Subject: Driverless delivery vans for our rental fleet

Hello,

We rent delivery vehicles to campuses and business parks. Our customers can no longer find drivers for short parcel rounds, so we want a small electric van without a cab, with 22 lockers that people open themselves by phone or card. We would take 300 a year. Hirers are not gentle: panels get knocked, lockers get forced, and the vans stand outside in sun and rain from -10 to 40 °C.

It carries 250 kg, spread over the lockers. Each locker must take a parcel of 170 x 210 x 400 mm, and two of them one that is 450 mm tall. The openings should lie between 600 and 1,650 mm above the ground. Staff should see which lockers are full without opening them. If power fails, the lockers stay shut, but our staff must still be able to empty them.

The van must pass 1.2 m gates and a 2.0 m height bar, park in a 2.4 m bay and turn round in a yard 7.5 m wide. Our trailer allows 450 kg empty. We need 20 km/h, 15% ramps fully laden, and a 7-hour shift on one charge.

Laden, it must stop within 8 m from 20 km/h on a dry, level road. It must still steer and brake to a halt if the main battery cuts out. Bystanders must be able to stop it, and so must a touch at either end. Staff must be able to push a dead van.

Our depots have 48 V chargers, 58 V and 30 A at most, with a pilot contact. Our spare wheels are 12 inch, with four studs on a 100 mm circle and a 60 mm bore.

We are aiming at 18,000 euros each. We assume you have the usual vehicle builder's shop, with machining, welding, sheet work and painting, and suppliers for castings, composites, plastics, forgings, extrusions and electronics.

Regards,
Fleet purchasing

**Design reasoning**

**What 660 kg asks for**

My mass budget is 350 kg empty, but a first addition of the parts comes nearer 410 kg. I therefore size everything for 410 + 250 = 660 kg.

On a 15% ramp the slope pulls with 660 x 9.81 x 0.1483 = 960 N. Rolling resistance at 1.5% adds 97 N. On 480 mm tyres that is 1,057 x 0.24 = 254 Nm at the driven wheels.

The locker box is centred 252 mm behind the middle of the van, so about 70% of the payload, 175 kg, falls on the rear axle. If the empty van stands evenly, each rear tyre carries (205 + 175) / 2 = 190 kg. The chosen tyre is rated for 224 kg.

**Twenty-two lockers in a 2.4 m bay**

Lockers along one side only would need eight columns in three rows. At a 295 mm pitch that is 2,360 mm, which leaves less than 40 mm for the nose and tail. So the lockers stand back to back, eleven a side.

Three columns of four rows would make a shorter van, but the top opening would end at 1,782 mm, above the 1,650 mm limit. I take four columns of three rows and merge two places at the rear top into one tall locker on each side.

Openings are 190 x 239 mm, or 190 x 524 mm for the tall ones, and 472 mm deep. The rest of each bay's width goes to the hinge, latch, cover and gasket.

**A locker box that the trailer can carry**

The floor and ceiling are 2 mm 5052 aluminium; the walls, spines and shelves are 1.5 mm. That is about 0.015 m³ of sheet, or 41 kg. The same gauges in steel would weigh 119 kg and take the van to about 488 kg, over the limit. Thinner steel would win the weight back, but would rust wherever parcels scrape through its coat.

The sheets are laser-cut with tabs that locate in slots and are welded from outside, so the box needs little fixturing. Folded shelves are riveted in. Each carries about 11 kg. Raw sheet edges would cut a hand that reaches for a parcel, so all those within reach are brushed to a radius of 0.5 mm before painting.

**Doors that resist a screwdriver**

Doors hinge on their front edges, so the wind of driving pushes an open one towards shut. There are no handles. One 6 mm stainless pin serves a whole column and is trapped under the roof.

Each door is a folded 1.5 mm aluminium tray with a 3 mm acrylic window, so staff can see in. The pane laps the skin by 14 mm all round, and a bonded liner backs it, so it can't simply be pushed through.

The latch sits in the fixed jamb, and no wire crosses a hinge. A tall door's gasket puts about 15 N on the bolt and the ejector 8 N. With friction and its own spring I estimate 10 N to lift it; the solenoid starts at 18 N. Without current the bolt stays out. Eight cords, one a column, end behind a keyed hatch in the nose.

**A steel frame under a floating body**

Two 60 x 40 x 2.5 mm rails carry six cross bearers of 40 x 40 x 2 mm tube. Sawn and welded S235 suits both the price and 300 vans a year; a pressed chassis would need large dies.

A rear damper at full bump pushes with 950 + 40 x 40 = 2,550 N, 100 mm outside the rail's face. That is 255 Nm on a 3,540 mm³ section, or 72 MPa against a yield of 235 MPa. The bump stop adds to this in a pothole.

The body and lockers stand on eight pairs of rubber cushions, which keep frame twist out of the door gaps.

**One motor on the rear axle**

Hub motors would save the axle, but each would need 127 Nm without a reduction, and there would be two controllers. I buy a rigid axle with a 10.5:1 reducer, a differential and one 3 kW motor. Its 36 Nm peak gives 36 x 10.5 x 0.95 = 359 Nm, against the 254 Nm needed. Its 12 Nm rating covers only about a 6% grade continuously; a laden 15% ramp takes 254 / (10.5 x 0.95) = 25.5 Nm. At 25 km/h it turns at 2,900 rpm, under its 3,000 limit.

Each half shaft is 25 mm where it sits in its 6205 bearing, 62.5 mm inboard of the tyre's middle. The wheel load bends it with 1.86 kN x 62.5 mm = 116 Nm, or 76 MPa, which is modest for 42CrMo4.

A 32 Nm spring-applied brake on the motor holds 336 Nm at the wheels. Its hand release lies under the tail and springs shut when let go, as one that latched could leave the van free to run off on a ramp.

**Front wheels that steer and ride humps**

A steered beam axle would be simpler, but a hump under one wheel would tilt both. I use double wishbones in 8 mm S355 plate, with bought ball joints.

About 30° of lock is enough, so the rear wheels needn't steer. The turning centre lies 1,250 / tan 30° = 2,165 mm from the van's middle line, and the front corner sweeps a radius of about 3.2 m.

Turning the wheels at standstill takes about 2,750 N x 0.8 x 0.07 m = 154 Nm, or 2.0 kN at the rack near full lock. The 300 W servo gives 2.9 Nm x 18 x 0.7 / 8 mm = 4.6 kN peak but only 1.5 kN continuously, so it can't hold a standing turn for long.

Without power the servo can't steer at all, so the worm's front end carries an 8 mm hexagon. With the key switch off, a 450 mm crank key reaches it from the front, through a notch in the apron's lower edge and a hole in the bulkhead. It takes 2,000 N x 8 mm / (18 x 0.7) = 1.3 Nm, and 16 turns from straight ahead to full lock.

Both axles have 18 mm anti-roll bars, because the load stands high on an 820 mm track.

**Stopping, with or without the main battery**

An electric actuator pushes a tandem master cylinder. Its 1,500 N on a 19 mm bore makes 5.3 MPa. With 30 mm pistons, pads at 0.4 friction and a 78 mm radius, each front disc gives about 234 Nm. The rear circuit is limited to 1.2 MPa and gives 53 Nm a wheel, so that the lightly loaded rear tyres don't lock. Together that is 2.4 kN, or 3.6 m/s² laden.

Steering, brakes and computer are fed through a separate 48 V, 2.5 Ah backup battery that takes over without a break. Contact edges at both ends, a mushroom button on the tail and a radio stop cut the drive and apply the service brake. The rear edge's backing bar stands 5 mm beyond the button, so reversing into a wall doesn't crush it.

**Panels made to be replaced**

Injection moulds for metre-long panels can't be spread over 300 vans at this price, and hand-laid composite takes too much labour. Most big panels are 3 mm ABS, vacuum formed on one-sided tools and trimmed. They need draft and can't turn back on themselves, so the wheel-arch lips are separate strips, bent hot and bonded on. Only small pieces such as lamp lenses, grilles and masts are injection moulded.

A fender comes off with three bolts from below and two lip screws. The roof grows about 600 mm x 0.00006 x 40 K = 1.4 mm more than the box at each end. Its screws stand in oversize holes and its ends slide on seals.

**Power, heat and cables**

The heated 6.1 kWh pack slides out to the right in a drawer once the lower flank is off. Power electronics sit in a sealed cabinet on the left; the computer and boards are in the nose. There a filter fan moves 80 m³/h, which carries off 270 W with a 10 K rise. Power cables run mostly on the left, tail signals down the middle. Each front brake hose has a free loop between clips on frame and knuckle.

**Order of building**

The frame is welded and coated first. Cabinet, brakes, axles and batteries follow, then bumper and aprons. The body frame goes on with its electronics, then the locker module. Nose, tail, flanks, fenders and doors come next. The roof then locks the hinge pins in, and the wheels go on last.

**Check against the brief**

- Lockers: met. There are 22, with openings from 688 to 1,497 mm above ground; both parcel sizes fit, and the windows show what is inside.
- Payload of 250 kg: tyres, bearers and half shafts hold the steady loads above. The bump stops' blows, and fatigue at the bearers' welds and the shafts' bearing seats, have to be worked out; shelves and rough roads to be tested.
- Lockers without power: provided, one column at a time, once the hatch is unlocked and its four screws are out; the pull on the cords is to be tested.
- Gate, bar and bay: met, at 1,072 mm wide over the front contact edge (about 1,120 mm over the tyres at full lock), 1,765 mm high and 2,178 mm long.
- Yard: met on geometry, at about 6.4 m.
- Empty mass: about 410 kg expected against 450, without the devices still missing below; to be added up with them and weighed.
- Speed: met, 25 km/h. Ramp: met on peak torque, but at twice the motor's rating. The buyer must tell us how long the ramps are; then the heating can be worked out and tested. Long ones take a bigger motor.
- Shift: not shown. I assume an average draw of 700 W x 7 h = 4.9 kWh. Driving laden at 20 km/h on the level takes 97 N x 5.56 m/s = 540 W at the wheels, and the electronics up to about 380 W, so this holds only if the van stands for much of the shift. The draw has to be worked out from the customers' rounds. A 5 kWh pack would manage that only when new. The chosen one holds 48 V x 128 Ah = 6.14 kWh, and still 4.9 kWh when it has aged to 80%. It has a heater, as its cells mustn't be charged below 0 °C. At about 300 Wh a litre they take 20 of the case's 48 litres. To be tested down to -10 °C, where a pack gives less and an aged one has nothing to spare. That calls for a larger pack, or a new one before it has aged so far.
- Stopping: about 4.3 m, plus 1.6 m while the actuator moves, so 5.9 m; to be tested. Downhill it takes longer.
- Halt on backup power, and stops by button or touch: provided, to be tested.
- Stopping before it touches anyone: missed. At speed a touch can't prevent a hard knock. Safety-rated sensors at both ends must see people from beyond the stopping distance and brake the van until the way is clear. At 25 km/h on the level that is 6.94² / (2 x 3.6) = 6.7 m, plus 2.0 m while the actuator moves, so 8.7 m, and more downhill. Their type, reach and places have to be worked out; they weigh on the price.
- Pushing a dead van: missed. The crank key steers it, but the brake release must be held, and nobody can do that under the tail and push as well. It takes a grip at hand height with a cord to the brake and a lock against strangers; its place, pull and travel have to be worked out.
- Chargers and spare wheels: met on the sizes given. The inlet takes 58 V and 30 A and has a pilot pin; the hubs have four studs on a 100 mm circle and a 59.9 mm spigot. The chargers' plug and the wheels' offset and nut seats are still to be asked for.
- Phone and card opening, rough handling, rain and temperature: to be tested. The roof's side seals are squeezed only from 2 to 1.5 mm, which leaves little for uneven panels; they need a thicker, softer strip.
- Price: not costed; parts and labour must be added up against the 18,000 euros before release. The formed panels, tube frame and bought axle serve it.

Some weak spots remain. The laden van would tip at about 0.5 g, so the software must keep bends to 0.25 g. There is one steering servo with no spare, and a guard against steering faults is missed. A separate safety controller must halt the servo and brake the van when the lock is too great for the speed or the servo doesn't follow. Its own sensors for lock and speed, its limits and its wiring have to be worked out. The brake actuator has no spare either. If it fails, the holding brake may close only 5 s after a stop is called, or 28 m on at 20 km/h, so a second way to brake at once must be added. Changing a door means lifting the roof.

**What keeps this van off the campus**

The model that follows lacks the sensors for people, the safety controller, the second way to brake and the grip for the brake release. No van goes out until all four are in.

design.py (build123d, millimetres) builds the pieces and their assembly, and ends with product, the parts list, where each made piece names the folder of its shop programs. Its other words: bodies: what moves as one, the first standing still; joins: how the copies of a body hold; joints: a tree, each at 0 in the pose drawn; stops: copies that meet at the end of a range; loops: pins that close a linkage; couples: gears, screws, belts and cables; rolls: how it runs on the floor; springs: their two ends; cables: drawn only; order: each copy with the way it comes from, and how far; show: about six seconds of the product at work; along: threaded on before the wire is fixed; limbs: a latch, tab or flap that bends as part of its piece; carries: the load of its use; yearly: how many are made in a year; spec: the ratings, loads, sizes and flows of such a product; drives: what moves each axis; tools: tool points with their payload. Part 1 of 6:

FILE: design.py
"""Driverless delivery van with 22 lockers."""
import math
from contextlib import contextmanager
from functools import cache

from build123d import *


# ---- Main sizes
AXLE_Y, TRACK, TYRE_D, TYRE_W = 625, 820, 480, 130
AXLE_Z = TYRE_D / 2
SIDE_X, NOSE_Y, TAIL_Y, BELT_Z, ROOF_Z = 500, -998, 1000, 628, 1540
LOCKER_FRONT, LOCKER_REAR = -348, 852
SKIN, LIP_T, SEAM, BOND, BED_T = 3, 2, 3, 0.2, 3  # panel wall, arch lip, panel gap, glue line, elastic bond

# ---- Upper body
FACE_R, FACE_Z = 2500, 640  # the nose is part of a sphere
CHEEK_R, CHEEK_Y, CHEEK_RAKE, CORNER_R, BROW_R = 1200, -612, 14, 54, 50
HOOD_R, HOOD_Y = 610, -440
DOME_Y, DOME_Z, DOME_HALF, DOME_FRONT, DOME_REAR = -527, 1605, 126, -624, -410
DOME_SLOPES = (22, 42, 25)  # from upright: sides, front, rear
COWL_SEAM = [(-1050, 1273), (-855, 1273, 12), (-717, 1385, 500), (-520, 1484, 120), (-450, 1484, 15), (-425, 1440, 15), (LOCKER_FRONT - SEAM, 1440)]
CHEEK_IN = 355  # the cheeks end under the mask
MASK_HALF, MASK_TOP_HALF, MASK_LOW, MASK_SPLIT, MASK_TOP, MASK_RIM = 410, 394, 541, 795, 1320, 20
LAMP_X, LAMP_Z, CAMERA_Z = 299, 677, 670
ARROW = [(-75, 3), (-75, 8, 2), (32, 76, 12), (74, 76, 12), (74, -76, 12), (32, -76, 12), (-75, -8, 2), (-75, -3), (-24, -3), (34, -43, 2), (34, 43, 2), (-24, 3)]
CORNER_VIEW = 35  # the corner lamp is drawn as seen from so many degrees ahead of the side
CORNER_LAMP = [(-286, 631, 2), (-396, 696, 20), (-548, 690, 5), (-548, 631, 3)]
CORNER_GUIDE = [(-304, 635, 1), (-397, 691, 16), (-543, 685, 2), (-543, 671, 2), (-400, 677, 8), (-330, 635, 2)]
AMBER_BARS = [[(-379, 655, 1), (-404, 670, 3), (-536, 665, 2), (-536, 655, 2)], [(-347, 635, 1), (-369, 649, 3), (-536, 646, 2), (-536, 635, 2)]]
BEZEL_T, ARROW_H, LENS_WALL, STRIP_T = 3, 8, 2, 1.2
CORNER_STRIPS, STRIP_LINK = [[(-322, 638.5), (-399, 684), (-538, 678)], [(-398, 660), (-532, 660)], [(-364, 640.5), (-532, 640.5)]], [(-522, 640), (-522, 680)]
CORNER_LEAD = ((463.7, -901, 680), -14, 3)
ARROW_STRIP, ARROW_LEAD = [(-48, 13), (54, 68), (54, -68), (-48, -13)], (44, 0)
HATCH, HATCH_AT, HATCH_T, HATCH_LAND = (300, 500), ((467, -680, 975), -7, 2), 2, 30
VENT, VENT_HOLE, VENT_Z, HATCH_LOCK_X = 204, 177, 116, 104
MAST_X, MAST_Y, MAST_D, MAST_LOW, MAST_TOP = 484, -440, 79, 1305, 1613
PLACARD, PLACARD_AT, READER_AT = (180, 275), (-470, 1018), (-418, 1243)
TAIL_LAMP_AT, STOP_AT, INLET_AT, SPEAKER_AT = (260, 760), (-250, 1250), (0, 760), (0, 1000)
REAR_CAMERA_AT, KEY_AT, PANEL_SCREWS = (0, 1400), (250, 1250), [(-28, 0), (28, 0)]

# ---- Lower body: half plans from the nose round to the side, one row a height
BELT_TOP = [(405, -958), (440, -951), (460, -905), (476, -840), (488, -770), (496, -700), (500, -610), (500, -450), (500, -300)]
LIP = [(400, -1038), (450, -1032), (492, -1016), (515, -988), (520, -950), (520, -870), (520, -610), (518, -340), (496, -260)]
BELT_ROWS = [  # z, nose y, corner and fender, side x
    (680, -991, BELT_TOP, 500), (640, -991, BELT_TOP, 500), (612, -991, BELT_TOP, 500), (590, -991, BELT_TOP, 500),  # clear of the lamp panel, which rides on the body mounts
    (565, -989, [(405, -957), (440, -951), (459, -906), (474, -845), (486, -780), (508, -715), (519, -610), (510, -460), (499, -300)], 499),
    (540, -984, [(403, -964), (440, -956), (457, -910), (472, -856), (494, -798), (520, -750), (520, -610), (517, -430), (498, -295)], 498),
    (500, -1038, [(398, -1000), (438, -964), (454, -920), (474, -876), (518, -850), (520, -800), (520, -610), (518, -395), (497, -285)], 497),
    (488, -1040, [(397, -998), (436, -964), (454, -924), (477, -886), (519, -860), (520, -808), (520, -610), (518, -385), (497, -280)], 497),
    (450, -1026, [(393, -990), (432, -966), (458, -942), (490, -920), (520, -890), (520, -832), (520, -610), (518, -365), (496, -272)], 496),
    (405, -1024, [(394, -994), (438, -984), (474, -972), (504, -954), (520, -922), (520, -854), (520, -610), (518, -348), (496, -264)], 496),
    (362, -1064, LIP, 496), (348, -1068, LIP, 496), (310, -1071, LIP, 496), (260, -1071, LIP, 496), (200, -1071, LIP, 496)]
APRON_HALF, APRON_LOW, FENDER_END, SKIRT_END, SKIRT_LOW = 335, 324, -180, 950, 255
FRONT_ARCH, REAR_ARCH = (-612, 250, 284), (618, 255, 302)  # y, z, radius
SKIRT_EDGE = [(-400, 455), (320, 566, 30), (440, 525, 20)]
FLANK_ROWS = [  # z, front end y, x at the front, in the scoop and at the rear arch
    (150, -322, 472, 436, 490), (200, -322, 472, 436, 490), (250, -322, 472, 436, 490), (300, -322, 472, 436, 490), (350, -335, 476, 442, 490),
    (400, -360, 482, 456, 490), (450, -398, 487, 474, 490), (500, -440, 488, 485, 490), (550, -460, 488, 488, 490), (620, -460, 488, 488, 490)]
FLANK_IN, SILL_LOW, SILL_TOP = 424, 210, (276, 298)
SONAR_EYES = 17
APRON_SONAR, FENDER_SONAR, SKIRT_SONAR = ((230, -1016.5, 425), -85, 3), ((475.5, -857, 553), -15, 5), ((500, 96, 577), 0, 0)  # place, heading, elevation
REAR_SONAR = ((230, TAIL_Y + 0.1, 425), 90, 0)
LIP_SCREW_X, FRONT_LIP_SCREWS, REAR_LIP_SCREW = 465, (54, 160), 8  # degrees from the rear
APRON_STUD, REAR_STUD_Z, STUD_HEAD = ((160, -1015.6, 424), -86), 272, 2.8
BADGE, BADGE_Y = [(58, 420, 6), (72, 440, 8), (26, 524, 8)], -1056
BUMPER_Y, BUMPER_X, BUMPER_END, BUMPER_LOW, BUMPER_TOP, BUMPER_CROWN, BUMPER_CORNER = -1086, 514, -895, 158, 250, 2400, 90
EDGE_Z, REAR_EDGE_Z, EDGE_H, EDGE_W = 172, 238, 28, 22
LIDAR_AT, LIDAR_D, LIDAR_H = (441, -959), 102, 72
PLATE, PLATE_Z, PLATE_Y, PLATE_SCREW_X = (224, 104), 270, -1075, 87
PLATE_LEAN, PLINTH_HALF, GRILLE_Y, GRILLE_END = 9, 137, -1040, 392
PEDESTAL_D, PEDESTAL_Z, PEDESTAL_H, LID_H, CAP_D = 150, DOME_Z + 1.7, 62, 16, 236

# ---- Frame
TUBE, RAIL_H, RAIL_X, RAIL_Z, RAIL_HALF = 40, 60, 150, 505, 900
BEARER_Z = RAIL_Z + RAIL_H
DECK_Z = BEARER_Z + TUBE
BAY_Y, END_Y, BEARER_HALF, END_HALF, MOUNT_X, MOUNT_H = 300, 880, 480, 435, 380, 20
MOUNT_HOLE, CLAMP_T = 20, 5
LEDGE_X, END_LEDGE_X, LEDGE_T, STAY_T, NUT_HEAD = 420, 250, 10, 3, 1.5
FLOAT_HOLE, WASHER_T = 11, 1.6  # an M6 panel screw floats 2.5 each way: 1.1 for growth in the sun, the rest to set the gaps
TAIL_BAR, TAIL_BAR_Y, TAIL_BAR_HALF, TAIL_CORNER_R = (50, 25), TAIL_Y - SKIN - STUD_HEAD, 410, 55
REAR_EDGE_W, REAR_EDGE_SCREWS = 26, [(x, 0) for x in (-360, -100, 100, 360)]
POST_X, CRADLE_Z, CRADLE_Y, CRADLE_HALF, SILL_SCREW_X = RAIL_X + TUBE, 225, BAY_Y - TUBE, 405, 385
BAY_Z = CRADLE_Z + TUBE + 1.5
BULKHEAD_Y, BULKHEAD_T, STRUT_X, BEAM_Y, BEAM_HALF = 130, 4, 70, -945, 380
BEAM_Z = BUMPER_TOP - SKIN - 3 - TUBE
EDGE_BAR_T, EDGE_POST_X, EDGE_LEAD_Z = 5, (STRUT_X, 300), EDGE_Z + 8
LINER_X, LINER_T, LINER_SCREW_X, SLEEVE_D, HANGER_T = 390, 3, 360, 14, 8
BUMPER_SCREWS, LIDAR_SCREWS = [(250, -982), (350, -982)], [(0, -35), (0, 35)]
CABINET_BOLTS = [(y, z) for y in (10 - BAY_Y, BAY_Y - 10) for z in (305, 515)]

# ---- Running gear. Heights are from the axle, lengths across from the middle of the van.
TRAVEL, PIVOT_X, ARM_Z, UPPER_X, LOWER_X, STUD_RISE, SHANK_NUT = 40, 130, 65, 310, 330, 25, 30
KNUCKLE_X, KNUCKLE_T, STEER_ARM, RACK_END, RACK_STROKE = 350, 10, (320, -90), 140, 45
FLANGE_Z = ARM_Z + STUD_RISE
TIE_Z = FLANGE_Z + KNUCKLE_T + STUD_RISE
BRAKE_Z, SHIM_T, JOINT_SHANK, BOSS_W, BOSS_L = 154, 2, 20, 30, 45
SPINDLE_D, PIVOT_TUBE_D, PIVOT_BUSH_T, SHOULDER_D, SHOULDER_L = 20, 28, 1.5, 12, 20
ROLL_D, ROLL_BEND, ROLL_X, ROLL_ARM, ROLL_FLAT, ROLL_TIP, ROLL_Z = 18, 36, 202, 130, 36, 16, RAIL_Z - 20
ROLL_Y, STRAP_SCREWS, STRAP_T = {"front": -AXLE_Y - 185, "rear": AXLE_Y - 120}, (-32, 32), 3
DROP_L, DROP_RISE, DROP_STUD, LUG_PLATE = 145, 15, 21, 8
ROLL_FLAT_T, ROLL_FLAT_W, ROLL_TWIST = 0.4 * ROLL_D, 1.96 * ROLL_D, 18
DROP_SEAT, DROP_Z = ROLL_X + ROLL_FLAT_T / 2, ROLL_Z - DROP_L - AXLE_Z
HOSE_X, KNUCKLE_CLIP_Y, FRAME_CLIP_X, CLIP_RISE, CLIP_REACH = KNUCKLE_X - 5.3, 55, 75, 5.3, 11.5
PINION_R, WORM_RATIO, WORM_AT, SERVO_Y = 8, 18, (36, -35), 65
BALL_W, CLEVIS_GAP, CLEVIS_T, CLEVIS_EYE, DAMPER_L, DAMPER_STROKE = 32, 32.3, 3, 25, 200, 40
FRONT_DAMPER_X, REAR_DAMPER_X, BOSS = 258, 270, 25
LINK_L, PANHARD_L, PANHARD_Y, ROD_END_NUT = 250, 380, 500, 34
DISC_D, DISC_T, DISC_PCD, DISC_BORE, HUB_IN, HUB_FACE, HUB_NUT, WHEEL_PCD = 180, 4, 68, 52, 376, 440, 435, 100
HUB_END, HUB_FLANGE, INNER_BEARING_X, OUTER_BEARING_X = HUB_IN - DISC_T, HUB_FACE - 12, HUB_IN + 4, HUB_NUT - 15
CALIPER_BOLTS, HUB_WASHER_T, BEARING_SEAT, COLLAR_L = [(80, -25), (80, 25)], 6, 46.97, 17
RIM_OUT, RIM_D, COVER_T, COVER_PCD, SPOKES = TRACK / 2 + 48, 334, 4, 122, 16
STUD_KNURL, NUT_CONE = 12.5, (14, 22)  # the wheel nut's 60 degree seat, by its two diameters
MOTOR_AT, MOTOR_PCD, CASE_HALF, MOTOR_L = (150, 50), 168, 45, 210
GEAR_R = (80, 24, 41, 13)  # pitch radii: crown, lay pinion, lay wheel, motor pinion
BRAKE_AT, BRAKE_STROKE = (0, -AXLE_Y + BULKHEAD_Y + BULKHEAD_T + 60, AXLE_Z + BRAKE_Z), 28
BATTERY, BATTERY_X, PACK_SOCKET, PACK_PLAY, DRAWER_PLAY = (520, 440, 210), -135, (-200, 30), 3, 5
BACKUP, BACKUP_AT, BACKUP_BOLTS = (64, 220, 110), (172, -50), [(0, -122), (0, 122)]

# ---- Lockers
PITCH, POST_W, POST_D, COLUMNS = 295, 20, 25, 4
DOOR_W, DOOR_H, DOOR_T, DOOR_GAP, DOOR_Z, SHEET = 268, 279, 18, 6, 667.5, 1.5
ROW = DOOR_H + DOOR_GAP
LUG_T, BUSH_T = 3, 1  # between two doors: a lug, two bush flanges and 1 of play, drawn halved
TALL_H = DOOR_H + ROW
PIN_D, PIN_IN, PIN_EDGE, DOOR_SWING = 6, 10, 11, 110  # hinge pin: from the door's face and front edge
WINDOW_W, WINDOW_RIM, WINDOW_R, GASKET_W, GASKET_T = 166, 52, 22, 10, 10  # the gasket is drawn free; a shut door squeezes it to 7
PANE_T, PANE_LAP, STRIKER_W, STRIKER_T, LINER_PLAY = 3, 14, 16, 2, 1
OPEN = [(62, 66, 65), (60, 57, 57), (68, 65, 62), (92, 92)]  # degrees, right doors by column, from the bottom
POST_Y = [LOCKER_FRONT + POST_W / 2 + PITCH * k for k in range(COLUMNS + 1)]
PIN_Y, LATCH_Y, MOUTH, LATCH_STROKE = (PITCH - DOOR_W) / 2 + PIN_EDGE, 264, (48, 238), 10  # from a post's middle
JAMB_X = SIDE_X - POST_D
BOX_X, SILL_TUBE = JAMB_X - 2, 25
FLOOR_Z, CEILING_Z, EAVE_Z = DECK_Z + MOUNT_H + SILL_TUBE, 1526, 1538
ROOF_SEAT = EAVE_Z + NUT_HEAD
BOW_W, BOW_SCREWS, BOW_SCREW_IN, BOW_STEP, SHELL_SEAL, SEAM_LAP, LAP_HALF = 20, range(-330, 331, 220), 13, 4, 12, 18, 450
JAMB_RIVETS = [y + PITCH / 2 for y in POST_Y[:-1]]
SHELF_RIVETS, COVER_RIVETS, COVER_X, RIVET_HOLE, GROMMET_HOLE = (80, 360), (709, 1469), 428, 4.2, 16
ROOF_SCREWS, CLEAT_SCREWS, CLEAT_X = range(LOCKER_FRONT + 60, LOCKER_REAR, 360), (780, 1060, 1340), 432
HOOP_TOP, DISPLAY_Y, DISPLAY_Z, TAIL_POST_Y = 1470, -850, 1022, TAIL_Y - SKIN - WASHER_T - NUT_HEAD - SILL_TUBE / 2
TRAY_SCREWS, DISPLAY_SCREWS, TAIL_SCREWS = (760, 1110), (960, 1084), (860, 1400)
LOCK_BOARD, CONTROL_BOARD, LOCK_BOARD_X, PLUG_PITCH = (114, 90), (200, 110), 240, 18
BOARD_FEET = [(x, y) for x in (-48, 48) for y in (-38, 38)]
NOSE_FLOOR_Z, NOSE_GAP, PLUG_Y, NOSE_DRAINS = FLOOR_Z + 1, 4, -590, [(-350, -390), (350, -390), (0, -940)]
MAIN_ENTRY, CORD_WAYS = [PLUG_PITCH * (k - 6.5) for k in range(14)], [48 + 8 * k for k in range(COLUMNS)]
LOCK_FEED, LOCK_PLUGS = (0, 38), [(8 * k, -36) for k in range(-5, 6)]
LOCK_ENTRY = [x for x, _ in LOCK_PLUGS] + CORD_WAYS
PLUG_ROWS = {-47: ("right sonars", "tail", "stop button", "rear edge", "inlet", "front edge", "cabinet", "12 V", "24 V", "left sonars"),
             47: ("right locks", "right lamps", "reader", "Computer", "display", "Router", "RTK receiver", "fan", "left lamps", "left locks")}
CONTROL_PLUGS = {name: (PLUG_PITCH * (k - 4.5), v) for v, row in PLUG_ROWS.items() for k, name in enumerate(row)}


# ======== Features that many pieces share. Each works on the part that is being built.
CUT, KEEP = Mode.SUBTRACT, Mode.INTERSECT
WAY = {"x": Vector(1, 0, 0), "y": Vector(0, 1, 0), "z": Vector(0, 0, 1)}
SIDES = (1, -1)  # left, right


def spot(axis, u, v, w):
    """The point w along an axis, with u and v on the other two in the order x, y, z."""
    return Vector({"x": (w, u, v), "y": (u, w, v), "z": (u, v, w)}[axis])


def sketch(axis, corners, level=0):
    """A closed outline square to an axis; a corner is (u, v) or (u, v, radius)."""
    points, runs, edges = [spot(axis, *c[:2], level) for c in corners], [], []
    for k, (corner, p) in enumerate(zip(corners, points)):
        if len(corner) < 3 or not corner[2]:
            runs.append((p, p))
            continue
        a, b = (points[k - 1] - p).normalized(), (points[(k + 1) % len(points)] - p).normalized()
        half = math.acos(a.dot(b)) / 2
        back = corner[2] / math.tan(half)
        runs.append((p + a * back, p + b * back))
        edges.append(Edge.make_three_point_arc(runs[-1][0], p + (a + b).normalized() * corner[2] * (1 / math.sin(half) - 1), runs[-1][1]))
    edges += [Edge.make_line(a[1], b[0]) for a, b in zip(runs, runs[1:] + runs[:1]) if (a[1] - b[0]).length > 1e-6]
    return Face(Wire(edges))


def span(u0, u1, v0, v1, r=0):
    return [(u0, v0, r), (u1, v0, r), (u1, v1, r), (u0, v1, r)]


def rect(w, h, r=0, at=(0, 0)):
    return span(at[0] - w / 2, at[0] + w / 2, at[1] - h / 2, at[1] + h / 2, r)


def both(half):
    """A half outline and its mirror image about u = 0."""
    return half + [(-c[0], *c[1:]) for c in reversed(half) if c[0]]


def grid(us, vs):
    return [(u, v) for u in us for v in vs]


def ring(d, count, start=0):
    return [(d / 2 * math.cos(a), d / 2 * math.sin(a)) for a in (math.radians(start + 360 * k / count) for k in range(count))]


def pad(axis, corners, lo, hi, mode=Mode.ADD):
    """Extrudes an outline along an axis."""
    return extrude(sketch(axis, corners, lo), hi - lo, dir=WAY[axis], mode=mode)


def bosses(axis, centres, d, lo, hi, mode=Mode.ADD):
    circles = [Face(Wire.make_circle(d / 2, Plane(spot(axis, *c, lo), z_dir=WAY[axis]))) for c in centres]
    return extrude(circles, hi - lo, dir=WAY[axis], mode=mode)


def holes(axis, centres, d, lo, hi):
    return bosses(axis, centres, d, lo, hi, CUT)


def facing(at, z, x=None):
    return Location(Plane(at, x_dir=x, z_dir=z))


def point(place, *at):
    return (place * Pos(*at)).position


def outward(place, length=1):
    return point(place, 0, 0, length) - place.position


def drilled(spots, d):
    """Holes through a panel, each along the z of its place."""
    with Locations(*spots):
        Cylinder(d / 2, 36, mode=CUT)


def spun(profile, mode=Mode.ADD):
    """Revolves an outline of (radius, z) about z."""
    return revolve(sketch("y", profile), Axis.Z, mode=mode)


def tan(degrees):
    return math.tan(math.radians(degrees))


def cos(degrees):
    return math.cos(math.radians(degrees))


def sin(degrees):
    return math.sin(math.radians(degrees))


def other_hand(piece):
    with BuildPart() as part:
        add(piece)
        mirror(about=Plane.YZ, mode=Mode.REPLACE)
    return part.part


def band(path, t, r=None):
    """The outline of a band t wide, bent along its middle line with the inside radius r."""
    r, points, faces = r or t, [Vector(*p) for p in path], ([], [])
    ways = [(b - a).normalized() for a, b in zip(points, points[1:])]
    for p, a, b in zip(points, ways[:1] + ways, ways + ways[-1:]):
        out, turn = Vector(-a.Y - b.Y, a.X + b.X) * (t / 2 / (1 + a.dot(b))), a.cross(b).Z
        for face, side in zip(faces, SIDES):
            q = p + out * side
            face.append((q.X, q.Y, 0 if abs(turn) < 1e-6 else r if turn * side > 0 else r + t))
    return faces[0] + faces[1][::-1]


def folded(axis, path, t, lo, hi, r=None):
    """A bent sheet of thickness t."""
    return pad(axis, band(path, t, r), lo, hi)


def tray(y0, y1, z0, z1, face, rim, t):
    """A sheet square to x with four flanges and open corners; face is its outside, rim where the flanges end."""
    mid, corner = face + math.copysign(t / 2, rim - face), 2 * t + 0.5
    folded("z", [(rim, y0 + t / 2), (mid, y0 + t / 2), (mid, y1 - t / 2), (rim, y1 - t / 2)], t, z0 + corner, z1 - corner)
    folded("y", [(rim, z0 + t / 2), (mid, z0 + t / 2), (mid, z1 - t / 2), (rim, z1 - t / 2)], t, y0 + corner, y1 - corner)


def tube(axis, w, h, wall, lo, hi, at=(0, 0)):
    pad(axis, rect(w, h, 1.5 * wall, at), lo, hi)
    pad(axis, rect(w - 2 * wall, h - 2 * wall, 0.5 * wall, at), lo, hi, CUT)


def turned(profile, mode=Mode.ADD, at=(0, 0)):
    """Revolves an outline of (x, radius) about a line along x."""
    return revolve(sketch("z", [(c[0], c[1] + at[0], *c[2:]) for c in profile], at[1]), Axis((0, *at), (1, 0, 0)), mode=mode)


# ======== The parts list, filled in by the line above each piece
pieces = {}
STEEL, STRONG, ALLOY, PLATE_ALLOY, PROFILE = "mild steel S235", "structural steel S355", "aluminium 5052-H32", "aluminium 6061-T6", "aluminium 6063-T6"
YELLOW, BLACK, GREY, ZINC = "#f6b512 paint", "black paint", "#34363a paint", "zinc steel"


def listed(name, entry):
    pieces[name] = entry
    return cache


def made(name, material, finish, **more):
    return listed(name, {"folder": name.lower().replace(" ", "_"), "material": material, "finish": finish, **more})


def bought(name, what, material, finish, grams, **more):
    return listed(name, {"bought": what, "material": material, "finish": finish, "grams": grams, **more})


def tapped(d, axis, centres, start, end, male=False, pitch=None):
    pitch = pitch or {3: 0.5, 4: 0.7, 5: 0.8, 6: 1, 8: 1.25, 10: 1.5, 12: 1.75, 16: 2}[d]
    return [{"male": male, "d": d, "pitch": pitch, "from": list(spot(axis, *c, start)), "to": list(spot(axis, *c, end))} for c in centres]


MIDDLE = [(0, 0)]


# ======== Standard parts
FLATS = {3: 5.5, 4: 7, 5: 8, 6: 10, 8: 13, 10: 16, 12: 18, 16: 24}


def hexagon(flats, lo, hi, mode=Mode.ADD):
    pad("z", ring(flats / cos(30), 6), lo, hi, mode)


def shank(d, length):
    spun([(0, 0), (d / 2, 0), (d / 2, 0.5 - length), (d / 2 - 0.5, -length), (0, -length)])


@cache
def make_hex_bolt(d, length):  # ISO 4017
    with BuildPart() as part:
        hexagon(FLATS[d], 0, {6: 4, 8: 5.3, 10: 6.4}[d])
        shank(d, length)
    return part.part


@cache
def make_button_screw(d, length):  # ISO 7380
    head = {3: 5.7, 4: 7.6, 5: 9.5, 6: 10.5, 8: 14}[d] / 2
    with BuildPart() as part:
        spun([(0, 0), (head, 0), (head, 0.15 * d), (0.45 * head, 0.55 * d), (0, 0.55 * d)])
        shank(d, length)
        hexagon(0.62 * d, 0.2 * d, d, CUT)
    return part.part


@cache
def make_cap_screw(d, length):  # ISO 4762
    with BuildPart() as part:
        bosses("z", MIDDLE, {3: 5.5, 4: 7, 5: 8.5, 6: 10, 8: 13}[d], 0, d)
        shank(d, length)
        hexagon(0.78 * d, 0.45 * d, d, CUT)
    return part.part


@cache
def make_tapping_screw(d, length):
    with BuildPart() as part:
        spun([(0, 0.83 * d), (0.62 * d, 0.83 * d), (0.95 * d, 0.48 * d), (0.95 * d, 0), (d / 2, 0), (d / 2, 0.8 * d - length), (0.1 * d, -length), (0, -length)])
        hexagon(0.6 * d, 0.35 * d, d, CUT)
    return part.part


@cache
def make_lock_nut(d):  # ISO 7040
    body = {6: 5.2, 8: 6.8, 10: 8.4, 12: 10.8, 16: 14.8}[d]
    with BuildPart() as part:
        hexagon(FLATS[d], 0, body)
        spun([(0, body), (0.47 * FLATS[d], body), (0.4 * FLATS[d], body + 0.3 * d), (0, body + 0.3 * d)])
        holes("z", MIDDLE, d, 0, 2 * d)
    return part.part


@cache
def make_thin_nut(d):  # ISO 4035
    with BuildPart() as part:
        hexagon(FLATS[d], 0, d / 2)
        holes("z", MIDDLE, d, 0, d)
    return part.part


def sleeve(bore, outside, lo, hi):
    with BuildPart() as part:
        spun(span(bore / 2, outside / 2, lo, hi))
    return part.part


@bought("Large washer", "large or penny washer ISO7093 M6, 18 x 1.6, zinc steel", "mild steel", ZINC, 2.8)
def make_large_washer():
    return sleeve(6.4, 18, 0, WASHER_T)


@bought("Thick washer", "thick washer DIN 7349 M12, 30 x 6, zinc steel", "mild steel", ZINC, 27)
def make_thick_washer():
    return sleeve(13, 30, 0, 6)


@listed("Board foot", {"bought": "FOOT 12x10"})
def make_board_foot():
    with BuildPart() as part:
        spun([(0, 0), (6, 0), (5.05, -10), (0, -10)])
    return part.part


@bought("Circlip", "bore circlip DIN 472 52 x 2, groove 55 x 2.15", "spring steel", "blackened spring steel", 8.8)
def make_circlip():
    with BuildPart() as part:
        spun(span(22.8, 27.5, 0, 2))
        bosses("z", both([(6.9, -23)]), 6.6, 0, 2)
        pad("z", span(-3.8, 3.8, -30, 0), 0, 2, CUT)
        holes("z", both([(6.9, -23)]), 2.5, 0, 2)
    return part.part


def grommet(t):
    r = GROMMET_HOLE / 2
    with BuildPart() as part:
        spun([(6, 2), (10.5, 2), (10.5, 0), (r, 0), (r, -t), (9, -t), (7.5, -t - 2), (6, -t - 2)])
    return part.part


@bought("Floor grommet", "push-in rubber grommet for a 16 mm hole, 16 x 12, 2 mm panel", "rubber EPDM", "black rubber", 1.2)
def make_floor_grommet():
    return grommet(2)


@bought("Bar grommet", "push-in rubber grommet for a 16 mm hole, 16 x 12, 1.5 mm panel", "rubber EPDM", "black rubber", 1.1)
def make_bar_grommet():
    return grommet(1.5)


@bought("Bracket grommet", "push-in rubber grommet for a 16 mm hole, 16 x 12, 6 mm panel", "rubber EPDM", "black rubber", 1.6)
def make_bracket_grommet():
    return grommet(6)


@listed("Bearing inner ring", {"bought": "BEARING 6205"})
def make_bearing_inner_ring():
    return sleeve(25, 33.6, 0, 15)


@listed("Bearing outer ring", {"bought": "BEARING 6205"})
def make_bearing_outer_ring():
    return sleeve(34.1, 52, 0, 15)


def lip_seal(bore, outside):
    r, rim = bore / 2, outside / 2
    with BuildPart() as part:
        spun([(r, 1), (r + 2, 1), (r + 2.5, 5), (rim - 2, 5), (rim - 2, 0), (rim, 0), (rim, 7), (r + 1, 7), (r, 2)])
    return part.part


@bought("Shaft seal", "rotary shaft seal 35 x 52 x 7, type AS with dust lip, nbr", "rubber NBR", "black rubber", 14)
def make_shaft_seal():
    with BuildPart() as part:
        add(lip_seal(35, 52))
        spun([(19, 5), (19, 6.2), (17.6, 7), (17.6, 6.4)])
    return part.part


@listed("Collar ring", {"bought": "ORING 25x2", "material": "rubber NBR"})
def make_collar_ring():
    with BuildPart() as part:
        Torus(13.5, 1)
    return part.part


@bought("Hub seal", "rotary shaft seal 32 x 47 x 7, type A, nbr", "rubber NBR", "black rubber", 12)
def make_hub_seal():
    return lip_seal(32, 47)


HUB_BEARING = "tapered roller bearing 32005, 25 x 47 x 15"


@bought("Hub bearing cone", HUB_BEARING, "bearing steel", "steel", 75)
def make_hub_bearing_cone():  # rollers and cage are drawn as one with it
    with BuildPart() as part:
        spun([(12.5, 0), (16, 0), (16, 1), (18.95, 1), (22.4, 13), (18.5, 13), (18.5, 15), (12.5, 15)])
    return part.part


@bought("Hub bearing cup", HUB_BEARING, "bearing steel", "steel", 39)
def make_hub_bearing_cup():
    with BuildPart() as part:
        spun([(18.7, 0), (23.5, 0), (23.5, 11.5), (22, 11.5)])
    return part.part


@bought("Grease cap", "hub grease cap 47, pressed steel", ZINC, ZINC, 38)
def make_grease_cap():
    with BuildPart() as part:
        spun([(22.5, -5), (23.2, -5), (23.58, -4), (23.58, 0), (25, 0), (25, 2), (23.5, 2), (23.5, 21, 6), (0, 21), (0, 20), (22.5, 20, 5)])
    return part.part


@bought("Wheel stud", "wheel stud M12 x 1.5 x 40, class 10.9, headed, knurled for a 12.5 hole", "alloy steel 42CrMo4", "blackened steel", 42, threads=tapped(12, "z", MIDDLE, -40, -12, True, 1.5))
def make_wheel_stud():
    with BuildPart() as part:
        spun([(0, 4), (8, 4), (8, 0), (STUD_KNURL / 2, 0), (STUD_KNURL / 2, -10), (6, -11), (0, -11)])
        shank(12, 40)
    return part.part


CONE_H = (NUT_CONE[1] - NUT_CONE[0]) / 2 / tan(30)


@bought("Wheel nut", "closed wheel nut M12 x 1.5 x 35, 60 degree cone, 17 across flats, class 10", "steel", "chrome", 40, threads=tapped(12, "z", MIDDLE, 0, 26, pitch=1.5))
def make_wheel_nut():
    small, large = (d / 2 for d in NUT_CONE)
    with BuildPart() as part:
        spun([(0, 0), (small, 0), (large, CONE_H), (large, 10), (8.3, 10), (8.3, 35, 7), (0, 35)])
        hexagon(17, 10, 26)
        holes("z", MIDDLE, 12, 0, 26)
    return part.part


@bought("Hub key", "parallel key 8 x 7 x 40, DIN 6885 A", "steel C45", "steel", 17)
def make_hub_key():
    with BuildPart() as part:
        pad("z", rect(40, 8, 3.99), 0, 7)
    return part.part


@bought("Rivet nut", "blind rivet nut M6, flat head, sheet 0.5-3, steel", ZINC, ZINC, 4.3, threads=tapped(6, "z", MIDDLE, -7.5, -14))
def make_rivet_nut():
    with BuildPart() as part:
        spun([(3.6, NUT_HEAD), (6.5, NUT_HEAD), (6.5, 0), (4.5, 0), (4.5, -13.6), (4.1, -14), (3, -14), (3, -7.5), (3.6, -7.5)])
    return part.part


@bought("Large rivet nut", "blind rivet nut M8, flat head, sheet 0.5-3, steel", ZINC, ZINC, 7.5, threads=tapped(8, "z", MIDDLE, -8.5, -16.5))
def make_large_rivet_nut():
    with BuildPart() as part:
        spun([(4.6, NUT_HEAD), (8, NUT_HEAD), (8, 0), (5.5, 0), (5.5, -16), (5, -16.5), (4, -16.5), (4, -8.5), (4.6, -8.5)])
    return part.part


@bought("Hose clip", "brake hose clip for a 6 mm hose, cushioned steel, M5", ZINC, ZINC, 5)
def make_hose_clip():  # band and lining are drawn as one
    with BuildPart() as part:
        pad("z", span(-CLIP_REACH, 6, -6, 6), 0, 1.6)
        bosses("y", [(-CLIP_REACH, CLIP_RISE)], 2 * CLIP_RISE - 0.2, -6, 6)
        holes("y", [(-CLIP_REACH, CLIP_RISE)], 6, -6, 6)
        holes("z", MIDDLE, 5.3, 0, 2)
    return part.part


@listed("Clinch nut", {"bought": "CLINCH M4"})
def make_clinch_nut():
    with BuildPart() as part:
        spun([(2, -0.9), (2.7, -0.9), (2.7, 0), (3.95, 0), (3.95, 2), (2, 2)])
    return part.part


@listed("Ledge insert", {"bought": "INSERT M6x10"})
def make_ledge_insert():
    return sleeve(6, 7, -10, 0)


@bought("Panel stud", "bonding stud M6 x 20 on a plate 32 x 15, stainless", "stainless steel 304", "steel", 10, threads=tapped(6, "z", MIDDLE, -STUD_HEAD - 20, -STUD_HEAD, True))
def make_panel_stud():
    with BuildPart() as part:
        pad("z", rect(32, 15, 3), -1.2, 0)
        bosses("z", MIDDLE, 13, -STUD_HEAD, 0)
        shank(6, STUD_HEAD + 20)
    return part.part


@listed("Lip screw", {"bought": "ISO7380 M5x8", "finish": "blackened steel"})
def make_lip_screw():
    with BuildPart() as part:
        add(make_button_screw(5, 8))
    return part.part


def security_screw(length):
    with BuildPart() as part:
        add(make_button_screw(6, length))
        bosses("z", MIDDLE, 1.4, 0, 3)
    return part.part


@bought("Security screw", "pin-Torx security button screw M6 x 20, A2", "stainless steel 304", "steel", 5, threads=tapped(6, "z", MIDDLE, -20, 0, True))
def make_security_screw():
    return security_screw(20)


@bought("Short security screw", "pin-Torx security button screw M6 x 14, A2", "stainless steel 304", "steel", 4, threads=tapped(6, "z", MIDDLE, -14, 0, True))
def make_short_security_screw():
    return security_screw(14)


def blind_rivet(grip):
    with BuildPart() as part:
        spun([(0, 0.5), (1.2, 0.5), (1.2, 1.7), (4.2, 0.6), (4.2, 0), (2, 0), (2, -grip), (2.9, -grip), (2.2, -grip - 4), (0, -grip - 4)])
    return part.part


@bought("Wall rivet", "closed-end blind rivet 4 x 8, grip 2 to 3.5", "aluminium AlMg3.5", "aluminium", 0.7, set=True)
def make_wall_rivet():
    return blind_rivet(2 + SHEET)


@bought("Jamb rivet", "closed-end blind rivet 4 x 9.5, grip 3.5 to 5", "aluminium AlMg3.5", "aluminium", 0.7, set=True)
def make_jamb_rivet():
    return blind_rivet(4)


@bought("Partition rivet", "closed-end blind rivet 4 x 11, grip 4.5 to 6.5", "aluminium AlMg3.5", "aluminium", 0.7, set=True)
def make_partition_rivet():
    return blind_rivet(3 * SHEET + 2 * SHELF_PLAY)


@bought("Standoff", "brass board spacer M3 x 10, male and female", "brass", "brass", 2, threads=tapped(3, "z", MIDDLE, 10, 3) + tapped(3, "z", MIDDLE, 0, -6, True))
def make_standoff():
    with BuildPart() as part:
        hexagon(5.5, 0, 10)
        shank(3, 6)
        holes("z", MIDDLE, 3, 3, 10)
    return part.part


@bought("Body mount", "body mount cushion 50 x 20 with steel plate and spigot, for a 14 sleeve, 60 Shore A, 2 kN", "rubber NR on a steel plate", "black rubber", 80)
def make_body_mount():  # one over and one under the bearer, bolted right through
    with BuildPart() as part:
        spun([(SLEEVE_D / 2, -2), (MOUNT_HOLE / 2, -2), (MOUNT_HOLE / 2, 0), (25, 0), (25, MOUNT_H), (4.5, MOUNT_H), (4.5, MOUNT_H - 3), (SLEEVE_D / 2, MOUNT_H - 3)])
    return part.part


@bought("Mount bolt", "carriage bolt M8 x 130, DIN 603, class 8.8, zinc plated", ZINC, ZINC, 52, threads=tapped(8, "z", MIDDLE, -130, -102, True))
def make_mount_bolt():
    with BuildPart() as part:
        spun([(0, 0), (10, 0), (10, 1), (5, 4.5, 8), (0, 4.5)])
        pad("z", rect(8, 8, 1), -CLAMP_T, 0)
        shank(8, 130)
    return part.part


# ======== Master shapes. Each lies "inset" under the outer skin; panels are cut from the layer between two of them.
@cache
def face_shape(inset):
    with BuildPart() as shape:
        with Locations((0, NOSE_Y + FACE_R, FACE_Z)):
            Sphere(FACE_R - inset)
        pad("z", span(-600, 600, -1100, -200), 450, 1700, KEEP)
    return shape.part


@cache
def nose_shape(inset):
    side, cheek, hood, top = SIDE_X - inset, CHEEK_R - inset, HOOD_R - inset, ROOF_Z - inset
    with BuildPart() as shape:
        with BuildSketch(Plane((0, CHEEK_Y, BELT_Z), (1, 0, 0), (0, sin(CHEEK_RAKE), cos(CHEEK_RAKE)))):
            with BuildLine():
                taper = CenterArc((side - cheek, 0), cheek, 0, -25)
                Polyline(taper @ 0, (side, 600), (0, 600))
                Line(taper @ 1, (0, (taper @ 1).Y))
                mirror(about=Plane.YZ)
            make_face()
        extrude(amount=1200, both=True)
        add(face_shape(inset), mode=KEEP)
        pad("z", rect(1200, 2400), 560, ROOF_Z + 20, KEEP)
        fillet([e for e in shape.faces().filter_by(GeomType.SPHERE).edges() if e.bounding_box().size.Z > 500], CORNER_R - inset)
        with BuildSketch(Plane.YZ):
            with BuildLine():
                slope = CenterArc((HOOD_Y, top - hood), hood, 90, 75)
                Polyline(slope @ 1, (-1100, 500), (NOSE_Y + FACE_R, 500), (NOSE_Y + FACE_R, top), slope @ 0)
            make_face()
        revolve(axis=Axis((0, NOSE_Y + FACE_R, 0), (0, 0, 1)), mode=KEEP)
        fillet(shape.faces().filter_by(GeomType.SPHERE).edges().sort_by(Axis.Z)[-1], BROW_R - inset)  # runs on round both shoulders
    return shape.part


@cache
def cowl_shape(inset):
    drop, top = 300, DOME_Z - inset
    flank, front, rear = (lambda z, a=a: (DOME_Z - z) * tan(a) - inset / cos(a) for a in DOME_SLOPES)
    low = DOME_Z - drop
    with BuildPart() as dome:
        pad("y", both([(DOME_HALF + flank(low), low), (DOME_HALF + flank(top), top)]), -1000, -200)
        pad("x", [(DOME_FRONT - front(low), low), (DOME_FRONT - front(top), top), (DOME_REAR + rear(top), top), (DOME_REAR + rear(low), low)], -400, 400, KEEP)
        fillet([e for e in dome.edges() if e.bounding_box().size.Z > 100], 70 - inset)
        fillet(dome.edges().group_by(Axis.Z)[-1], 40 - inset)
        pad("z", rect(800, 2400), low + 50, DOME_Z + 10, KEEP)
    with BuildPart() as shape:
        add(nose_shape(inset))
        add(dome.part)
        fillet(shape.edges(Select.NEW), 20 + inset)
    return shape.part


def fair(points):
    """Rounds a polygon twice by cutting its corners, so that a spline through it doesn't overshoot."""
    for _ in range(2):
        points = [p for a, b in zip(points, points[1:]) for p in (a * 0.75 + b * 0.25, a * 0.25 + b * 0.75)]
    return points


def plan(row, inset, back, rises=None):
    """The level section inside a row of points that runs anticlockwise; rises lead up the skin, and the points in back close the section."""
    line = []
    for k, p in enumerate(row):
        run = row[min(k + 1, len(row) - 1)] - row[max(k - 1, 0)]
        out = Vector(run.Y, -run.X).normalized()
        line.append(p - out * inset * math.hypot(1, rises[k].dot(out) / rises[k].Z if rises else 0))
    rest = [line[-1], *(Vector(*b, row[0].Z) for b in back), line[0]]
    return Face(Wire([Edge.make_spline(line, parameters=list(range(len(line)))), *(Edge.make_line(a, b) for a, b in zip(rest, rest[1:]))]))


def sculpt(rows, inset, back):
    net = list(zip(*(fair(list(column)) for column in zip(*(fair(row) for row in rows)))))
    with BuildPart() as shape:
        loft([plan(row, inset, back, [b - a for a, b in zip(below, above)]) for below, row, above in zip(net[:1] + net, net, net[1:] + net[-1:])], clean=False)
    return shape.part


def belt_row(z, nose, fender, side):
    front = [(x, nose + x * x / (2 * FACE_R)) for x in (70, 200, 290, 350)]
    rear = [(side, -150), (side, 50), (side, 250), (SIDE_X, 400), (SIDE_X, 700), (SIDE_X, 830), (494, 890), (482, 950), (466, 992), (420, TAIL_Y), (360, TAIL_Y), (120, TAIL_Y)]
    return [Vector(x, y, z) for x, y in front + fender + rear]


def flipped(row):
    return [Vector(-p.X, p.Y, p.Z) for p in reversed(row)]


@cache
def apron_shape(inset):
    halves = [belt_row(*row)[:6] for row in BELT_ROWS]
    return sculpt([flipped(h) + h for h in halves], inset, [(480, -850), (-480, -850)])


@cache
def fender_shape(inset):
    return sculpt([belt_row(*row)[1:15] for row in BELT_ROWS], inset, [(150, 50)])


@cache
def skirt_shape(inset):
    return sculpt([belt_row(*row)[11:23] for row in BELT_ROWS], inset, [(350, TAIL_Y), (350, -450)])


@cache
def rear_apron_shape(inset):
    halves = [belt_row(z, *BELT_ROWS[0][1:])[18:] for z in (900, 450, 0)]
    return sculpt([h + flipped(h) for h in halves], inset, [(0, 700)])


def flank_row(z, end, front, scoop, rear):
    ahead = [(370, end - 22), (front - 35, end - 7), (front, end), (front, end + 30), (front - 2, end + 110), ((front + scoop) / 2, -90)]
    return [Vector(x, y, z) for x, y in ahead + [(scoop, 70), (scoop, 190), (rear, 268), (rear, 300), (rear, 380), (rear, 520), (rear, 620)]]


@cache
def flank_shape(inset):
    return sculpt([flank_row(*row) for row in FLANK_ROWS], inset, [(330, 600), (330, -400)])


@cache
def roof_shape(inset):
    top, length = ROOF_SEAT + SKIN - inset, LOCKER_REAR - LOCKER_FRONT
    middle = (0, LOCKER_FRONT + length / 2)
    with BuildPart() as shape:
        pad("z", rect(2 * SIDE_X + 200, length + 200, 0, middle), EAVE_Z - 200, top)
        extrude(sketch("z", rect(2 * SIDE_X - 90, length - 90, 120, middle), top), 16, dir=WAY["z"], taper=77)
        fillet(shape.edges().group_by(Axis.Z)[-1], 80 - inset)
    return shape.part


@cache
def tail_shape(inset):
    root, back = LOCKER_REAR - 60, TAIL_Y - inset
    side, top = (lambda y, size=size, a=a: size - (y - LOCKER_REAR) * tan(a) - inset / cos(a) for size, a in ((SIDE_X, 11), (ROOF_Z, 10)))
    with BuildPart() as shape:
        pad("z", both([(side(root), root), (side(back), back)]), 540, 1600)
        pad("x", [(root, 540), (back, 540), (back, top(back)), (root, top(root))], -600, 600, KEEP)
        fillet([e for e in shape.edges() if root + 1 < e.center().Y < back - 1 and e.center().Z > 541], 50 - inset)
        fillet([e for e in shape.edges().group_by(Axis.Y)[-1] if e.center().Z > 541], 35 - inset)
    return shape.part


def nose_plan(inset, z, end):
    """The inside of the nose at its floor; between the cheeks it steps out to the lamp panel."""
    cheek, side = CHEEK_R / cos(CHEEK_RAKE) ** 2 - inset, SIDE_X - inset
    with BuildSketch(Plane.XY.offset(z)) as outline:
        with BuildLine():
            taper = CenterArc((side - cheek, CHEEK_Y + (z - BELT_Z) * tan(CHEEK_RAKE)), cheek, 0, -20)
            Polyline(taper @ 0, (side, end), (0, end))
            Line(taper @ 1, (0, (taper @ 1).Y))
            mirror(about=Plane.YZ)
        make_face()
        with Locations((0, NOSE_Y + FACE_R)):
            Circle(FACE_R - inset, mode=KEEP)
        fillet(outline.vertices().group_by(Axis.Y)[0], CORNER_R - inset)
        step, face = CHEEK_IN + SKIN - inset, Pos(0, NOSE_Y + FACE_R) * Face(Wire.make_circle(FACE_R - inset + SKIN + BOND))
        add(face & sketch("z", span(-step, step, NOSE_Y - 10, NOSE_Y + 100)))
    return outline.sketch.face()


def bumper_plan(inset, z, end=BUMPER_END + 60):
    crown, half = BUMPER_CROWN - inset, BUMPER_X - inset
    with BuildSketch(Plane.XY.offset(z)) as outline:
        with Locations((0, BUMPER_Y + BUMPER_CROWN)):
            Circle(crown)
        add(sketch("z", span(-half, half, -1300, end)), mode=KEEP)
        fillet(outline.vertices().group_by(Axis.Y)[0], BUMPER_CORNER - inset)
    return outline.sketch.face()


@cache
def bumper_shape(inset):
    low, crease, top = BUMPER_LOW - 50, 214 - inset * tan(17), BUMPER_TOP - inset
    wall = lambda z: (z - EDGE_Z) * tan(4) + inset
    with BuildPart() as shape:
        loft([bumper_plan(wall(low), low), bumper_plan(wall(crease), crease), bumper_plan(wall(crease) + (top - crease) * tan(30), top)], ruled=True)
        fillet([e for e in shape.edges().group_by(Axis.Z)[-1] if e.center().Y < BUMPER_END + 59], 8 - inset)
        pad("y", both([(138 + inset * tan(15), 230 - inset), (208 + inset * tan(15), 270 - inset)]), -1200, -800, CUT)  # dip for the number plate
    return shape.part


def layer(shape, outer=0, wall=SKIN):
    """Keeps of the part what lies in one layer of a master shape."""
    add(shape(outer), mode=KEEP, clean=False)
    add(shape(outer + wall), mode=CUT, clean=False)


# ======== Panels: vacuum formed, trimmed and painted
def lifted(line, dz):
    return [(c[0], c[1] + dz, *c[2:]) for c in line]


def skirt_edge(y):
    (y0, z0), (y1, z1, _) = SKIRT_EDGE[:2]
    return y, z0 + (z1 - z0) * (y - y0) / (y1 - y0)


def arch(y, z, r):
    holes("x", [(y, z)], 2 * r, 300, 600)


def aimed(at, heading, elevation=0, s=1):
    """A place on the left skin (s = -1: its mirror image), with z out of the skin and x level."""
    out = Vector(s * cos(heading) * cos(elevation), sin(heading) * cos(elevation), sin(elevation))
    return facing((s * at[0], *at[1:]), out, WAY["z"].cross(out))


def on_mask(x, z):
    """A place on the black front, with z out of it and x away from the middle."""
    r, up = FACE_R + SKIN + BOND, z - FACE_Z
    out = Vector(x, -math.sqrt(r * r - x * x - up * up), up)
    return facing(Vector(0, NOSE_Y + FACE_R, FACE_Z) + out, out, WAY["z"].cross(out) * math.copysign(1, x))


def on_tail(x, z):
    return facing((x, TAIL_Y, z), WAY["y"], WAY["x"])


def sonar_holes(sonar, sides=(1,)):
    drilled([aimed(*sonar, s) * Pos(eye * SONAR_EYES, 0) for s in sides for eye in SIDES], 22)


ARROW_PLACES, HATCH_PLACE = [on_mask(s * LAMP_X, LAMP_Z) for s in SIDES], aimed(*HATCH_AT)
HATCH_SCREWS = both(grid((HATCH[0] / 2 - 12,), (20 - HATCH[1] / 2, HATCH[1] / 2 - 20)))
TAIL_UNITS = [("Tail lamp", TAIL_LAMP_AT), ("Tail lamp", (-TAIL_LAMP_AT[0], TAIL_LAMP_AT[1])), ("Charge inlet", INLET_AT), ("Speaker", SPEAKER_AT)]
PEDESTAL_BOLTS = ring(90, 4, 45)


@made("Cowl", "ABS", YELLOW)
def make_cowl():
    with BuildPart() as part:
        pad("x", lifted(COWL_SEAM, 1) + [(COWL_SEAM[-1][0], 1700), (COWL_SEAM[0][0], 1700)], -600, 600)
        layer(cowl_shape)
        drilled([Pos(x, DOME_Y + y, DOME_Z) for x, y in PEDESTAL_BOLTS], 6.6)
        drilled([Pos(0, DOME_Y, DOME_Z)], 22)
        drilled([aimed((MAST_X, MAST_Y, ROOF_Z - 15), 0, 46, s) for s in SIDES], 12)
    return part.part


@cache
def pocketed_shape(inset):
    """The nose with a flat pocket for the service hatch."""
    grow = 4 + inset * tan(20)
    with BuildPart() as pocket:
        extrude(sketch("z", rect(HATCH[0] + 2 * grow, HATCH[1] + 2 * grow, 15 + grow), -inset), 30, dir=WAY["z"], taper=-50)
        fillet(pocket.faces().sort_by(Axis.Z)[0].edges(), 10 + inset)
    with BuildPart() as shape:
        add(nose_shape(inset))
        add(HATCH_PLACE * pocket.part, mode=CUT)
        fillet(new_edges(nose_shape(inset), HATCH_PLACE * pocket.part, combined=shape.part), 9 - inset)
    return shape.part


def cheek(shape):
    with BuildPart() as part:
        pad("x", lifted(COWL_SEAM, -1) + [(COWL_SEAM[-1][0], BELT_Z + 2), (COWL_SEAM[0][0], BELT_Z + 2)], CHEEK_IN, 600)
        layer(shape)
        drilled([aimed(*CORNER_LEAD)], 10)
    return part.part


@made("Left cheek", "ABS", YELLOW)
def make_left_cheek():
    with BuildPart() as part:
        add(cheek(pocketed_shape))
        pad("x", rect(HATCH[0] - 2 * HATCH_LAND, HATCH[1] - 2 * HATCH_LAND, 15, HATCH_AT[0][1:]), 400, 600, CUT)
        drilled([HATCH_PLACE * Pos(*c) for c in HATCH_SCREWS], 9)
    return part.part


@made("Right cheek", "ABS", YELLOW)
def make_right_cheek():
    with BuildPart() as part:
        add(other_hand(cheek(nose_shape)))
        holes("x", [(READER_AT[0] - 22, READER_AT[1])], 16, -SIDE_X, -SIDE_X + SKIN)
    return part.part

@bought("Left seam tape", "butyl sealing tape 24 x 1, 0.7 m, left", "butyl rubber", "#8a6410 rubber", 22)
def make_left_seam_tape():  # behind the seam between cowl and cheek
    with BuildPart() as part:
        pad("x", lifted(COWL_SEAM, -12) + lifted(COWL_SEAM, 12)[::-1], CHEEK_IN, 600)
        layer(nose_shape, SKIN + BOND, 1)
    return part.part


@bought("Right seam tape", "butyl sealing tape 24 x 1, 0.7 m, right", "butyl rubber", "#8a6410 rubber", 22)
def make_right_seam_tape():
    return other_hand(make_left_seam_tape())


@bought("Front seam tape", "butyl sealing tape 24 x 1, 0.7 m, front", "butyl rubber", "black rubber", 22)
def make_front_seam_tape():  # behind the seam between mask and lamp panel
    with BuildPart() as part:
        pad("y", rect(2 * CHEEK_IN - 1, 24, 0, (0, MASK_SPLIT)), -1050, -800)
        layer(face_shape, 0, 1)
    return part.part


SCREEN_PLACE = on_mask(0, 1190)


def mask_outline(inset):
    """Seen square to the screen; the lower edge is level on the van."""
    low = MASK_SPLIT + 1 + inset
    corners = [(0, low - 7, 10000), (MASK_HALF - inset, low, 4 + inset / 2), (MASK_TOP_HALF - inset, MASK_TOP - 8 - inset, 72 - inset), (0, MASK_TOP - 3 - inset, 6000)]
    return both([(x, (SCREEN_PLACE.inverse() * on_mask(x, z)).position.Y, r) for x, z, r in corners])


def domed(lo, hi):
    """Keeps of the part a layer that is curved like the black front, between two heights over it."""
    r = FACE_R + SKIN + BOND
    with Locations(Pos(0, 0, -r) * Rot(90, 0, 0)):
        Sphere(r + hi, mode=KEEP)
        Sphere(r + lo, mode=CUT)


def dome(height):
    with BuildPart() as shape:
        pad("z", rect(1200, 1200), -300, 10)
        domed(-500, height)
    return shape.part


@made("Mask", "ABS", BLACK)
def make_mask():
    with BuildPart() as part:
        pad("z", mask_outline(0), -100, 10)
        pad("z", rect(540, 200, 20, (0, DISPLAY_Z - SCREEN_PLACE.position.Z)), -100, 10, CUT)  # window for the display
        domed(-SKIN, 0)
    return part.part


@made("Screen", "PC", "#14191d plastic")  # dark tinted so that the display shines through, drawn opaque
def make_screen():
    with BuildPart() as part:
        pad("z", mask_outline(MASK_RIM), -100, 10)
        domed(BOND, BOND + SKIN)
    return part.part


@made("Lamp panel", "PC", "black plastic")
def make_lamp_panel():
    with BuildPart() as part:
        pad("y", both([(0, MASK_LOW - 3, 4000), (MASK_HALF, MASK_LOW + 14, 65), (MASK_HALF, MASK_SPLIT - 1, 6)]), -1050, -800)
        layer(face_shape, -SKIN - BOND)
        drilled([place * Pos(*ARROW_LEAD) for place in ARROW_PLACES], 10)
        drilled([on_mask(0, CAMERA_Z)], 24)
    return part.part


@made("Apron", "ABS", YELLOW)
def make_apron():
    with BuildPart() as part:
        pad("y", span(-APRON_HALF, APRON_HALF, APRON_LOW, BELT_Z - 1), -1150, -900)
        pad("y", rect(20, 32, 9, (WORM_AT[0], APRON_LOW)), -1150, -900, CUT)  # notch for the steering's hand key
        layer(apron_shape)
        sonar_holes(APRON_SONAR, SIDES)
    return part.part


@made("Left fender", "ABS", YELLOW)
def make_left_fender():
    with BuildPart() as part:
        pad("x", [(-1100, APRON_LOW), (-AXLE_Y, APRON_LOW), skirt_edge(-450), skirt_edge(FENDER_END), (FENDER_END, BELT_Z - 1), (-1100, BELT_Z - 1)], APRON_HALF + 2, 600)
        arch(*FRONT_ARCH)
        layer(fender_shape)
        sonar_holes(FENDER_SONAR)
    return part.part


@made("Left skirt", "ABS", YELLOW)
def make_left_skirt():
    with BuildPart() as part:
        pad("x", [skirt_edge(FENDER_END + 2), *SKIRT_EDGE[1:], (AXLE_Y, SKIRT_LOW), (SKIRT_END, SKIRT_LOW), (SKIRT_END, BELT_Z - 1), (FENDER_END + 2, BELT_Z - 1)], 400, 600)
        arch(*REAR_ARCH)
        layer(skirt_shape)
        sonar_holes(SKIRT_SONAR)
    return part.part


@made("Left inset", "ABS", GREY)
def make_left_inset():
    with BuildPart() as part:
        pad("x", [(-500, SILL_TOP[0] - 22), (500, SILL_TOP[0] - 22), *lifted([(500, 520), SKIRT_EDGE[1], skirt_edge(-500)], 8)], FLANK_IN, 600)
        arch(*REAR_ARCH)
        layer(flank_shape)
    return part.part


@made("Left sill", "ABS", YELLOW)
def make_left_sill():
    with BuildPart() as part:
        pad("x", [(-400, SILL_LOW), (400, SILL_LOW), (400, SILL_TOP[1]), (-400, SILL_TOP[0])], FLANK_IN, 600)
        arch(*REAR_ARCH)
        layer(flank_shape, -SKIN - BOND)
    return part.part


@made("Rear apron", "ABS", YELLOW)
def make_rear_apron():
    with BuildPart() as part:
        pad("y", span(-600, 600, SKIRT_LOW, BELT_Z - 1), SKIRT_END + 2, 1100)
        layer(rear_apron_shape)
        sonar_holes(REAR_SONAR, SIDES)
    return part.part


@made("Tail shell", "ABS", YELLOW)
def make_tail_shell():
    with BuildPart() as part:
        pad("y", span(-600, 600, BELT_Z + 2, 1600), LOCKER_REAR + SEAM, 1100)
        layer(tail_shape)
        drilled([on_tail(*at) for _, at in TAIL_UNITS] + [on_tail(*REAR_CAMERA_AT)], 24)
        drilled([on_tail(*at) * Pos(*c) for _, at in TAIL_UNITS for c in PANEL_SCREWS], 4.5)
        drilled([on_tail(*at) for at in grid((-MOUNT_X, MOUNT_X), TAIL_SCREWS)], FLOAT_HOLE)
        drilled([on_tail(*STOP_AT), on_tail(*KEY_AT)], 22.3)  # IEC 60947 panel hole
    return part.part


ROOF_HOLES = grid((POST_D / 2 - SIDE_X, SIDE_X - POST_D / 2), ROOF_SCREWS)
BOW_HOLES = grid(BOW_SCREWS, (LOCKER_FRONT + BOW_SCREW_IN, LOCKER_REAR - BOW_SCREW_IN))


@made("Roof", "ABS", YELLOW)
def make_roof():
    with BuildPart() as part:
        pad("z", span(-SIDE_X, SIDE_X, LOCKER_FRONT, LOCKER_REAR), EAVE_Z - 10, EAVE_Z + 40)
        layer(roof_shape)
        holes("z", ROOF_HOLES, 9, ROOF_SEAT, ROOF_SEAT + SKIN)  # room to grow in the sun
        holes("z", BOW_HOLES, FLOAT_HOLE, ROOF_SEAT, ROOF_SEAT + SKIN)
    return part.part


@bought("Roof seal", "self-adhesive sponge EPDM strip 5 x 2, 1.2 m", "foam", "black rubber", 2)
def make_roof_seal():  # the roof squeezes it to 1.5
    with BuildPart() as part:
        pad("z", span(-2.5, 2.5, LOCKER_FRONT, LOCKER_REAR), 0, 2)
    return part.part


# Roof, cowl and tail shell are each sealed to the locker box and not to each other, so the roof's ends slide their 1.4 in the sun.
BOW_H = ROOF_SEAT - CEILING_Z - 2
BOW = [(0, 0), (BOW_W + GASKET_W, 0), (BOW_W + GASKET_W, BOW_STEP), (BOW_W, BOW_STEP), (BOW_W, BOW_H), (0, BOW_H)]


@made("Roof bow", PROFILE, YELLOW, threads=tapped(6, "z", grid(BOW_SCREWS, (BOW_SCREW_IN,)), BOW_H, 0))
def make_roof_bow():  # closes the box's end up to the roof and carries the roof's edge
    with BuildPart() as part:
        pad("x", BOW, 0.5 - JAMB_X, JAMB_X - 0.5)
        holes("z", grid(BOW_SCREWS, (BOW_SCREW_IN,)), 6, 0, BOW_H)
    return part.part


@bought("Bow seal", "self-adhesive hollow D seal 10 x 10 of sponge EPDM, wall 1, 20 N/m when squeezed 3, 0.95 m", "foam", "black rubber", 21)
def make_bow_seal():  # the roof squeezes it to 7.5; the hollow D is drawn as a solid square
    with BuildPart() as part:
        pad("x", span(BOW_W, BOW_W + GASKET_W, BOW_STEP, BOW_STEP + GASKET_T), -JAMB_X, JAMB_X)
    return part.part
